**Background**

Builders of pole-mounted, oil-filled distribution transformers must bring the 18 kV primary lead out through an earthed steel tank cover. They need a porcelain bushing insulator, with its seals and fastening, that stands in the weather above the cover and reaches into the oil below. It is a commodity item, bought on price once it passes its electrical tests. We need 50,000 a year.

**Goals**

- Creepage of 25 mm per kV for heavy pollution: at least 450 mm.
- At least 210 mm through air from terminal to cover, and 125 kV impulse withstand.
- No leak at 50 kPa tank pressure.
- Stays tight as the seals age, without retightening.
- Fitted by one person with hand tools, and removable so that the seals can be renewed.
- At most 2.5 kg without the terminal, so that one hand can hold it.

**Constraints**

- The cover is 3 to 5 mm thick, with one plain round 71 mm hole. The customer will not drill more holes or weld anything on.
- Room: 260 mm above the cover's top face, 175 mm below it, 115 mm across in air. Under the cover, the fastening has a clear circle of 90 mm.
- The customer fits the terminal. A 3/8-16 UNC stud is drawn up from below. It has a 45 degree coned collar up to 20.5 mm across, and keys for two 4 mm keyways, 15 mm across. The cap has a 20 mm spigot, 0.7 mm high, with a flat face round it.
- The cap is tightened to 15 Nm. This must neither crack the porcelain nor turn the bushing.
- Outdoor use, mineral oil, -30 to 100 °C.
- The maker is an electrical porcelain works. Fired sizes scatter by up to 3 percent, and grinding is slow, so only a few faces can be ground.

The designer's answer:

## What the cover and the voltage ask for

The bushing has to hang on one plain hole, and three loads matter.

- **Cap torque.** 15 Nm on a 9.5 mm stud pulls its collar up with about 15 / (0.2 × 0.0095) = 7.9 kN.
- **Tank pressure.** 50 kPa over a seal about 76 mm across lifts the bushing with 230 N.
- **Seal ageing.** The rubber may lose 0.3 to 0.5 mm of height, and the fastening must follow it.

Every fired size may be 3 percent out, so no fit may depend on one unless there is room for that.

## Hanging porcelain on one hole

**1. A flange above, a nut below.** The shank drops through the hole, a flange lands on a gasket, and a nut on the shank pulls up against the cover's underside. Clamps round the flange would need studs, which the customer rules out. A metal sleeve cemented to the shank would give a precise thread, but adds a piece, a cement joint and curing time. I put the thread in the porcelain itself.

**2. A slim tail with a short neck.** The tail is 44.5 mm across. Only a 5.2 mm neck, 70.5 mm across, fills the hole. Carrying the neck's diameter down the whole tail would add about 2,350 mm² × 153 mm × 2.7 g/cm³ = 0.97 kg, and break the 2.5 kg limit. The neck is ground to 70 to 70.5 mm, so it centres the shank within 0.5 mm.

**3. A coarse round thread.** Pitch is 13 mm and the crest is 55 mm across with a 4 mm radius, because sharp porcelain edges chip. At the feet's contact, about 49 mm across, the lead angle is 4.8 degrees. Friction of 0.15 holds up to 8.5 degrees, so the nut does not unwind.

**4. A sprung nut.** Over the 11 mm of helix that the nut grips, 3 percent pitch error is 0.33 mm. A rigid cast nut would bear on one spot and could not follow the rubber. I use a steel ring with six fingers, whose feet follow the helix.
- The strip is C45 steel, 1.5 mm thick, hardened.
- The 77 mm ring laps the cover by 3 mm a side, except at the four lugs and their relief notches.
- The finger tips lie on a 46.5 mm circle, 1 mm a side clear of the tail. They still clear a tail fired 3 percent large.
- I estimate that the ring and fingers give 0.4 mm at working load.

**5. Lugs bent down.** Four lugs take a socket. Left flat, they would offer it only the sheet's 1.5 mm edge, close under the cover. Bent down, they reach 11 mm below the cover and keep the nut 81 mm across, inside the 90 mm circle.

**6. Full thread where the feet land.** The thread keeps its full height over 475 degrees, a rise of 17 mm. The feet need 11 mm, and the range of covers another 2 mm.

## Keeping air and water from finding a path

**7. Five sheds.** They are 101 mm across at the bottom and 87 mm at the top, at 39 mm pitch. Creepage is about 5 × 59 over the sheds + 4 × 28 between them + 58 over flange and waist + 10 at the top = 475 mm. Taking out one shed at the same height loses 59 and gives back 12 mm of plain core: 428 mm, too little. Four wider sheds could reach 450 mm, but they overhang more in soft clay and are easier to knock. Undersides rise inward at 20 degrees, which keeps them dry and lengthens the path.

**8. An earthed band.** Air gaps between porcelain and steel would spark. A semiconducting coat runs from 103 mm above the tail's end up to the flange's seat, and the nut earths it to the cover's bare underside. The field then stays inside the coat, in the bore's oil and the porcelain, which is drawn 11.25 mm thick at its thinnest there. With the full impulse across it, that is 125 / 11.25 = 11 kV/mm on average. Below the band, 103 mm of bare tail insulates under oil.

## Two seals, one with its own stop

**9. Flange gasket.** This is a nitrile ring, 4 mm thick at its crown and 2 mm at its edges. The nut is tightened until the flange stands 3 mm above the cover, a 25 percent squeeze. The fitter has to gauge that gap, as nothing stops the nut there. With friction of 0.15, 15 Nm gives 15,000 / (5.9 + 5.6) = 1.3 kN, the two terms being the lever arms in mm at thread and ring. The neck then reaches 2.2 mm into the hole, so on a 3 mm cover the nut stops 0.8 mm short of it.

**10. Mouth gasket.** A nitrile washer lies in a well 21 mm across and 3 mm deep. The cap's spigot presses it by 0.7 mm, 23 percent, before the cap lands on the ground porcelain round it. The cap cannot crush the rubber.

**11. A coned shoulder for the stud.** The 22 mm bore passes the collar even if fired small. A 45 degree cone takes its pull, blended into the bore with a 3 mm radius because that corner is in tension. A square step would concentrate the stress.

## Making 50,000 a year

- **Insulator:** aluminous porcelain, grade C120, turned, bored, keyed and threaded leather-hard, then glazed and fired. It asks for large radii and sealing faces that a wheel can reach. One formed wheel grinds seat and neck together, and a cup wheel skims the top. The band is coated on.
- **Grip nut:** blanked flat by a compound die, formed, restruck, hardened, tumbled and blackened. All six fingers come out of the ring's middle, so they taper.
- **Flange gasket:** compression moulded, parting on the rim, away from the sealing crowns.
- **Mouth gasket:** cut from 3 mm sheet with a steel-rule die.
- **Bought in:** steel strip, nitrile and the coating. The customer supplies stud, lead and cap.

## From bench to tank cover

1. Inspect the porcelain and try a nut on its thread.
2. Push the flange gasket up the tail and stretch it onto the neck.
3. Press the mouth gasket into its well.
4. For shipping, slide the nut over the tail. On the transformer, pass the shank through the cover first.
5. Hold the nut square, start it by hand and tighten it with a socket to the 3 mm gap.
6. Draw up the stud, fit the cap and test for leaks.

## Verdict on each target

| Target | Verdict |
|---|---|
| Creepage 450 mm | Met: 475 mm, 461 mm if fired 3 percent small |
| Air distance 210 mm | Met: about 240 mm, with a cap no wider than the porcelain's top |
| 125 kV impulse | To be tested |
| No leak at 50 kPa | To be tested; clamping force is over five times the lift |
| Stays tight | Not met if the rubber loses 0.5 mm: the nut's 0.4 mm of spring only about matches the rubber's set. The nut must give 0.8 mm, to keep 1.3 × 0.3 / 0.8 = 0.49 kN, twice the lift; fingers that do so without yielding have to be worked out and tested. Not shown for the mouth gasket, whose set has to be measured against its 0.7 mm squeeze |
| Hand tools, renewable seals | Not shown: one nut, but it needs a special socket that fits the four lugs and is deep enough to pass over the tail. The socket has still to be drawn, and tried by one person who also holds the bushing |
| Mass 2.5 kg | Met: about 2.2 kg |
| 3 to 5 mm covers, 71 mm hole | Met: the neck is at most 70.5 mm, the nut stops 0.8 to 2.8 mm short of it, and 17 mm of full thread covers the 11 + 2 mm needed |
| 260 mm above, 175 mm below | Met: 235 and 155 mm |
| 115 mm across, 90 mm circle below | Met: 101 and 81 mm |
| Customer's terminal | Met for the keys: keyways 4.2 mm wide and 15.5 mm across keep 4.07 and 15.04 mm if fired 3 percent small, where 4 mm ones would shrink to 3.9 mm. Not met for the collar: the edge of a 20.5 mm one meets the blend, as the cone starts at 20.2 mm as drawn and at 19.6 mm if fired 3 percent small. The bore must grow to about 23 mm, which starts the cone at 20.6 mm even then, and the thinner wall be worked out for pull and impulse |
| Cap torque 15 Nm | To be tested |
| -30 to 100 °C, oil, weather | To be tested |
| Low price | Not costed |
| 50,000 a year | Not shown: kiln and grinding hours have to be worked out |

Weak spots, of which the shoulder, the turning and the nut's yielding stay open:

- **Shoulder.** I estimate 32 MPa of tension at 8 kN, and up to 45 MPa with a dry collar in a small-fired piece, against a bending strength of about 90 MPa for unglazed aluminous porcelain. The cap must not go past 15 Nm. That is a margin of 90 / 45 = 2.0 against a crack that lets out oil beside a live lead. Ordinary porcelain, about 50 MPa unglazed, costs less but would leave only 1.1. Before release, the stress has to be worked out for the 23 mm bore, and small-fired pieces pulled until they break.
- **Turning.** A dry gasket holds about 0.6 × 1,300 N × 0.038 m = 30 Nm. Oil on it could use up that margin: below a friction of 15 / (1,300 × 0.038) = 0.30 the bushing turns. If an oiled gasket proves to slip, the nut must clamp harder or the fitter needs a tool that holds the flange.
- **Nut.** The ends of its slots may yield locally at the first tightening if the thread is oily or its pitch is out. It can also cock if started carelessly.
- **Lap on the cover.** With the neck pushed to one side, the ring's 3 mm falls to 2.5 mm, and the 1 mm of flat at the lugs to 0.5 mm.
- **Thin covers.** Much under 3 mm, the nut would land on the neck before the gasket is tight.

## Nut and bore still to change

The model below still has the stiff nut and the 22 mm bore. Both hold up release: the nut can let oil out, and the bore lets the largest collar bear on the blend.

design.py (build123d, millimetres) builds the pieces and their assembly, and ends with product, the parts list, where each made piece names the folder of its shop programs. Its other words: bodies: what moves as one, the first standing still; joins: how the copies of a body hold; joints: a tree, each at 0 in the pose drawn; stops: copies that meet at the end of a range; order: each copy with the way it comes from, and how far; show: about six seconds of the product at work; stands: false if it is held, hung or bolted down; mounted: what a wall, door or bench holds; comes_out: pulls right out; part_of: the larger machine; yearly: how many are made in a year; spec: the ratings, loads, sizes and flows of such a product; tools: tool points with their payload; tolerances: datums, sizes and fits that matter, by piece.

FILE: design.py
"""Threaded porcelain bushing insulator, 18 kV class, with its gaskets and spring grip nut."""
from math import acos, degrees, radians, tan

from build123d import *


# Insulator
HEIGHT = 390
TAIL_D = 44.5
SEAT_Z = 158
FLANGE_D, FLANGE_RIM, FLANGE_R = 83, 8.5, 3
FLANGE_CONE = 28  # degrees from the axis
SHED_Z = 208.5  # middle of the lowest rim
SHED_PITCH = 39
SHED_D = 101
SHED_STEP = 3.5  # each shed is so much smaller than the one below
SHED_SLOPE = 24
RIM_R, RIM_LAND, ROOT_R = 4, 0.5, 10
CORE_DS = [46, 41, 38.5, 36.5, 33]  # at the root of each shed
CORE_TAPER = 2  # each core narrows by so much on its way up
END_R, EDGE_R = 1.5, 0.5
BAND_Z = 103  # the black semiconducting coat, earthed through the nut, runs from here up to the flange's seat
WAIST_D = 48  # where the flange's cone ends under the lowest shed
UNDER_SLOPE, UNDER_R = 20, 3  # hollow undersides stay dry and lengthen the creepage path
TANK_HOLE_D = 71
NECK_D, NECK_LENGTH = TANK_HOLE_D - 0.5, 5.2  # ground to centre it in the cover's hole, inside which it ends
NECK_R = 2  # blend between neck and tail
BORE_D = 22  # for the draw lead and the stud's collar
SHOULDER_Z, SHOULDER_CONE = 365, 45  # a cone that leads the stud in and bears its collar
SHOULDER_R = 3  # blend between cone and bore, which the collar's pull puts in tension
STUD_HOLE_D = 11  # for a 3/8-16 UNC terminal stud
KEY_WIDTH, KEY_SPAN = 4.2, 15.5  # two keyways, cut from the top, keep the stud from turning; its keys, 4 and 15, still pass if fired 3% small
WELL_D, WELL_DEPTH = 21, 3  # seat of the mouth gasket; the terminal cap lands on the ground top face round it
TOP_D = CORE_DS[-1] - CORE_TAPER
WAIST_Z = SEAT_Z + FLANGE_RIM + (FLANGE_D - WAIST_D) / 2 / tan(radians(FLANGE_CONE))
NECK_Z = SEAT_Z - NECK_LENGTH
WELL_Z = HEIGHT - WELL_DEPTH
SHOULDER_RISE = (BORE_D - STUD_HOLE_D) / 2 / tan(radians(SHOULDER_CONE))

# Round right-hand thread
PITCH = 13
CREST_D, CREST_R, THREAD_DEPTH = 55, 4, 5.5
THREAD_Z, THREAD_ANGLE = 119, 150  # where the crest begins
RUN_IN = 215  # degrees in which it grows to full height
THREAD_SWEEP, RUN_OUT = 810, 120  # degrees in all, and in which it sinks away again below the neck

# Gaskets, drawn in place at their free sizes
GASKET_D, GASKET_T = 81, 4  # tightened until the flange stands 3 above the cover, which takes about 15 Nm
GASKET_EDGE = 2  # thickness at bore and rim: the crowned faces flatten under the nut's 1.3 kN
GASKET_BORE = 69  # stretched onto the neck
GASKET_Z = SEAT_Z - GASKET_T
MOUTH_GASKET_D = WELL_D + 0.8  # still grips a seat that has fired 3% large
MOUTH_GASKET_BORE = 15.8  # leaves room to bulge toward the stud
MOUTH_GASKET_T = WELL_DEPTH  # the cap's spigot, 0.7 high, squeezes it

# Grip nut: the ring's top face, which bears on the cover, is z = 0
SHEET, BEND_R = 1.5, 2
OUTER_R = BEND_R + SHEET
RING_D = 77  # laps the cover by 3 a side; neck and thread centre it
RING_BORE = 66.5  # the band between the fingers springs 0.4; the cuts end clear of the roll
CUP_D = 57.5  # clears a crest that has fired 3% large
TIP_D = 46.5  # clears a tail that has fired 3% large
ROLL_DEPTH = 3.8  # where the ring has rolled down into the fingers
LUG_ANGLES = [45, 135, 225, 315]
LUG_WIDTH, LUG_FACE, LUG_DEPTH, CORNER_R = 13, 40, 11, 0.6
LUG_ROOT = LUG_FACE - OUTER_R
RELIEF_WIDTH, RELIEF_R, RELIEF_ROOT = 4, 1.5, LUG_ROOT - 0.5
DART_R, DART_DEPTH = 1, 0.4  # a dent that stiffens each lug's bend
SIDE_ANGLES, SIDE_SPAN = [0, 180], 140  # two groups of three fingers
WINDOW_WIDTH, GAP_R = 22, 2.8  # between the two groups; corners of windows and slots
SLOT_Y, SLOT_WIDTH = 13, 6  # two slots part each group
SLOT_TAPERS = [25, 8]  # of a slot's inner and outer edge, since all fingers are cut from the ring's middle
FOOT_DEPTH = 16.5
FOOT_SLOPE = 17  # the feet rise inward, so their faces lie on the thread's flank and centre the nut
CUT_DEPTH = FOOT_DEPTH + PITCH / 4
NUT_TURN = 6


def foot_depth(angle):
    """The feet follow the thread's helix."""
    return FOOT_DEPTH - PITCH * angle / 360


NUT_HEIGHT = foot_depth(-degrees(acos(WINDOW_WIDTH / (CUP_D - 2 * BEND_R))))
NUT_START = 360 * (THREAD_Z - NUT_HEIGHT) / PITCH
NUT_RANGE = 360 * (NECK_Z - NUT_HEIGHT) / PITCH


def rounded(plane, corners):
    """A sketch from corners of u, v, fillet."""
    with BuildSketch(plane) as sketch:
        Polygon(*[corner[:2] for corner in corners], align=None)
        for u, v, radius in corners:
            if radius:
                fillet(sketch.vertices().sort_by_distance((u, v, 0))[0], radius)
    return sketch.sketch


def shed_corners(k):
    """Shed k from the root of its underside round the rim to the root of its top: r, z, fillet."""
    rim, z = (SHED_D - k * SHED_STEP) / 2, SHED_Z + k * SHED_PITCH
    under, over = tan(radians(UNDER_SLOPE)), tan(radians(SHED_SLOPE))
    low = z - RIM_LAND / 2 - RIM_R * tan(radians(45 + UNDER_SLOPE / 2))
    high = z + RIM_LAND / 2 + RIM_R * tan(radians(45 - SHED_SLOPE / 2))
    below, above = (CORE_DS[k - 1] - CORE_TAPER if k else WAIST_D) / 2, CORE_DS[k] / 2
    return [(below, low + (rim - below) * under, UNDER_R), (rim, low, RIM_R), (rim, high, RIM_R),
            (above, high + (rim - above) * over, ROOT_R)]


def insulator_profile():
    """Half section, up the outside and down the bore: r, z, fillet."""
    shank = [(BORE_D / 2, 0, END_R), (TAIL_D / 2, 0, END_R), (TAIL_D / 2, NECK_Z, NECK_R), (NECK_D / 2, NECK_Z, EDGE_R)]
    flange = [(NECK_D / 2, SEAT_Z, END_R), (FLANGE_D / 2, SEAT_Z, EDGE_R),
              (FLANGE_D / 2, SEAT_Z + FLANGE_RIM, FLANGE_R), (WAIST_D / 2, WAIST_Z, ROOT_R)]
    sheds = [corner for k in range(len(CORE_DS)) for corner in shed_corners(k)]
    mouth = [(TOP_D / 2, HEIGHT, END_R), (WELL_D / 2, HEIGHT, EDGE_R),
             (WELL_D / 2, WELL_Z, EDGE_R), (STUD_HOLE_D / 2, WELL_Z, EDGE_R)]
    shoulder = [(STUD_HOLE_D / 2, SHOULDER_Z + SHOULDER_RISE, END_R), (BORE_D / 2, SHOULDER_Z, SHOULDER_R)]
    return rounded(Plane.XZ, shank + flange + sheds + mouth + shoulder)


def thread_section(turned):
    """The ridge's section, so many degrees from its beginning."""
    sunk = THREAD_DEPTH * max(0, 1 - turned / RUN_IN, 1 - (THREAD_SWEEP - turned) / RUN_OUT) ** 2
    share = CREST_R * 2 * THREAD_DEPTH / (THREAD_DEPTH**2 + PITCH**2 / 4)  # the crest's part of the flank
    place = Rot(Z=THREAD_ANGLE + turned) * Pos(CREST_D / 2 - sunk, 0, THREAD_Z + PITCH * turned / 360)
    with BuildSketch(place * Plane.XZ.location) as section:
        with BuildLine():
            lower, upper = Vector(-THREAD_DEPTH, -PITCH / 2), Vector(-THREAD_DEPTH, PITCH / 2)
            crest = ThreePointArc(lower * share, (0, 0), upper * share)
            TangentArc(crest @ 1, upper, tangent=crest % 1)
            TangentArc(crest @ 0, lower, tangent=-(crest % 0))
            Line(upper, lower)
        make_face()
    return section.sketch


def make_insulator():
    with BuildPart() as insulator:
        revolve(insulator_profile(), Axis.Z)
        for start in range(0, THREAD_SWEEP, 135):
            loft([thread_section(start + step) for step in range(0, 136, 15)])
        with BuildSketch(Plane.XY.offset(HEIGHT)):
            SlotOverall(KEY_SPAN, KEY_WIDTH)
        extrude(amount=SHOULDER_Z - HEIGHT, mode=Mode.SUBTRACT)
    return insulator.part


def bend_section(r, inside, end, depth):
    """The ring's sheet bent down, in a plane through the axis: the radii of the leg's two faces and of the flat's end."""
    return rounded(Plane.XZ, [(r, 0, OUTER_R), (end, 0, 0), (end, -SHEET, 0),
                              (inside, -SHEET, BEND_R), (inside, -depth, 0), (r, -depth, 0)])


def foot_corners(angle, under, tip, tip_r=0):
    """Heel and tip of a foot's face, so far under its top face: r, z, fillet."""
    r, bend = CUP_D / 2 + under, BEND_R + under
    z = OUTER_R - foot_depth(angle) - bend * tan(radians(45 + FOOT_SLOPE / 2))
    return [(r, z, bend), (tip, z + (r - tip) * tan(radians(FOOT_SLOPE)), tip_r)]


def finger_section(angle):
    inner = [(CUP_D / 2, -ROLL_DEPTH, 0), *foot_corners(angle, 0, TIP_D / 2)]
    outer = [(CUP_D / 2 + SHEET, -ROLL_DEPTH, 0), *foot_corners(angle, SHEET, TIP_D / 2, CORNER_R)]
    return rounded(Plane.XZ.rotated((0, 0, angle)), inner + outer[::-1])


def slot_edges(depth):
    """The y of a slot's inner and outer edge, so far under the ring."""
    return [SLOT_Y + way * (SLOT_WIDTH / 2 + (depth - ROLL_DEPTH) * tan(radians(taper)))
            for way, taper in zip((-1, 1), SLOT_TAPERS)]


def ring_cuts():
    """Seen from above: slots and windows run on into the ring, and a relief lies on each side of a lug."""
    with BuildSketch() as cuts:
        with GridLocations(0, 2 * SLOT_Y, 1, 2):
            Rectangle(RING_D, SLOT_WIDTH)
        Rectangle(WINDOW_WIDTH, RING_D)
        Circle(RING_BORE / 2, mode=Mode.INTERSECT)
        fillet(cuts.vertices().group_by(SortBy.DISTANCE)[-1], GAP_R)
        with Locations([Rot(Z=angle) * Pos(X=RELIEF_ROOT) for angle in LUG_ANGLES]):
            with GridLocations(0, LUG_WIDTH + RELIEF_WIDTH, 1, 2):
                RectangleRounded(LUG_DEPTH, RELIEF_WIDTH, RELIEF_R, align=(Align.MIN, Align.CENTER))
    return cuts.sketch


def dart(angle, under):
    """The dent across a lug's bend, or with one sheet under it the bulge inside."""
    bend = Rot(Z=angle) * Pos(LUG_ROOT, 0, -OUTER_R) * Rot(Y=-45)
    with BuildPart() as dent:
        with Locations(bend * Pos(X=OUTER_R + DART_R - DART_DEPTH)):
            Cylinder(DART_R + under, 2 * OUTER_R)
    return dent.part


def make_grip_nut():
    with BuildPart() as lug:
        add(dart(0, SHEET))
        with Locations((LUG_ROOT, 0, -OUTER_R)):
            Cylinder(BEND_R + SHEET / 2, LUG_WIDTH, rotation=(90, 0, 0), mode=Mode.INTERSECT)
        extrude(bend_section(LUG_FACE, LUG_FACE - SHEET, LUG_ROOT, LUG_DEPTH), LUG_WIDTH / 2, both=True)
        add(dart(0, 0), mode=Mode.SUBTRACT)
        fillet(lug.edges().group_by(Axis.Z)[0].filter_by(Axis.X), CORNER_R)
    with BuildPart() as nut:
        revolve(bend_section(CUP_D / 2, CUP_D / 2 + SHEET, RING_D / 2, ROLL_DEPTH), Axis.Z)
        for side in SIDE_ANGLES:
            loft([finger_section(side + SIDE_SPAN * k / 20) for k in range(-10, 11)])
        with BuildSketch(Plane.YZ):
            top, bottom = ([(y, -depth) for y in slot_edges(depth)] for depth in (ROLL_DEPTH, CUT_DEPTH))
            Polygon(*bottom, *top[::-1], align=None)
            mirror(about=Plane.YZ)
        extrude(amount=RING_D, both=True, mode=Mode.SUBTRACT)
        extrude(ring_cuts(), CUT_DEPTH, both=True, mode=Mode.SUBTRACT)
        with Locations([Rot(Z=angle) for angle in LUG_ANGLES]):
            with Locations((LUG_ROOT, 0)):
                Box(LUG_DEPTH, LUG_WIDTH + RELIEF_WIDTH, SHEET, align=(Align.MIN, Align.CENTER, Align.MAX), mode=Mode.SUBTRACT)
            add(lug)
    return nut.part


def make_flange_gasket():
    """The crown that seals on the cover is z = 0."""
    bore, rim, edge = GASKET_BORE / 2, GASKET_D / 2, GASKET_EDGE / 2
    with BuildPart() as gasket:
        with BuildSketch(Plane.XZ.shift_origin((0, 0, GASKET_T / 2))):
            with BuildLine():
                ThreePointArc((bore, edge), ((bore + rim) / 2, GASKET_T / 2), (rim, edge))
                mirror(about=Plane.XZ)
                for r in (bore, rim):
                    Line((r, -edge), (r, edge))
            make_face()
        revolve(axis=Axis.Z)
    return gasket.part


def make_mouth_gasket():
    with BuildPart() as gasket:
        with BuildSketch():
            Circle(MOUTH_GASKET_D / 2)
            Circle(MOUTH_GASKET_BORE / 2, mode=Mode.SUBTRACT)
        extrude(amount=MOUTH_GASKET_T)
    return gasket.part


if __name__ == "__main__":
    assembly = Compound(children=[
        Location((0, 0, 0)) * make_insulator(),  # Insulator-1
        Location((0, 0, GASKET_Z)) * make_flange_gasket(),  # Flange gasket-1
        Location((0, 0, WELL_Z)) * make_mouth_gasket(),  # Mouth gasket-1
        Location((0, 0, NUT_HEIGHT), (0, 0, NUT_TURN)) * make_grip_nut(),  # Grip nut-1
    ])

product = {
    "name": "Threaded porcelain transformer bushing insulator, 18 kV",
    "yearly": 50000,
    "part_of": "distribution transformer",
    "pieces": {
        "Insulator": {"folder": "insulator", "material": "porcelain C120", "finish": "white porcelain"},
        "Grip nut": {"folder": "grip_nut", "material": "steel C45", "finish": "blackened steel"},
        "Flange gasket": {"folder": "flange_gasket", "material": "rubber NBR", "finish": "black rubber"},
        "Mouth gasket": {"folder": "mouth_gasket", "material": "rubber NBR", "finish": "black rubber"}},
    "stands": False,
    "mounted": ["Insulator-1"],
    "bodies": {"insulator": ["Insulator-1", "Flange gasket-1", "Mouth gasket-1"], "nut": ["Grip nut-1"]},
    # The gaskets only cling by their own stretch until cover and cap clamp them
    "joins": [["Flange gasket-1", "Insulator-1", "press"], ["Mouth gasket-1", "Insulator-1", "press"]],
    "joints": [{"name": "tighten", "type": "screw", "on": "insulator", "moves": "nut", "at": [0, 0, NUT_HEIGHT],
                "axis": [0, 0, 1], "pitch": PITCH, "range": [0, NUT_RANGE], "comes_out": True}],
    # On a transformer the nut meets the cover first, 0.8 to 2.8 short of the neck
    "stops": [{"joint": "tighten", "at": NUT_RANGE, "between": ["Grip nut-1", "Insulator-1"]}],
    "order": [{"put": ["Insulator-1"]},
              {"put": ["Flange gasket-1"], "from": [0, 0, -1], "travel": SEAT_Z + 10},
              {"put": ["Mouth gasket-1"], "from": [0, 0, 1], "travel": 15},
              {"put": ["Grip nut-1"], "from": [0, 0, -1], "travel": NUT_HEIGHT + 10}],
    "show": [{"move": {"tighten": NUT_START}, "seconds": 3}, {"move": {"tighten": NUT_RANGE}, "seconds": 3}],
    "tolerances": {"Insulator": {"datums": [[FLANGE_D / 2 - END_R, 0, SEAT_Z], [NECK_D / 2, 0, GASKET_Z]],
                                 "features": [{"at": [NECK_D / 2, 0, GASKET_Z], "size": [-0.5, 0]}]}},
    # Current, fault current and loss hold with the stud and lead that the transformer's builder fits
    "spec": {"volts": 18000, "amps": 50, "hz": 60, "ka": 1.25, "bil_kv": 125, "watts_lost": 1, "cooling": "ONAN",
             "use": "outdoor", "celsius": [-30, 100], "size": [SHED_D, SHED_D, HEIGHT], "grams": 2200,
             "mates": [[copy, f"tank hole {TANK_HOLE_D}", [0, 0, GASKET_Z], [0, 0, 1]] for copy in ("Insulator-1", "Flange gasket-1")],
             "swap": {"pull": [0, 0, 1], "grip": "Insulator-1", "release": "tighten", "live": False, "tools": True},
             "loads": [{"joint": "tighten", "newton_metres": 15}]},
}
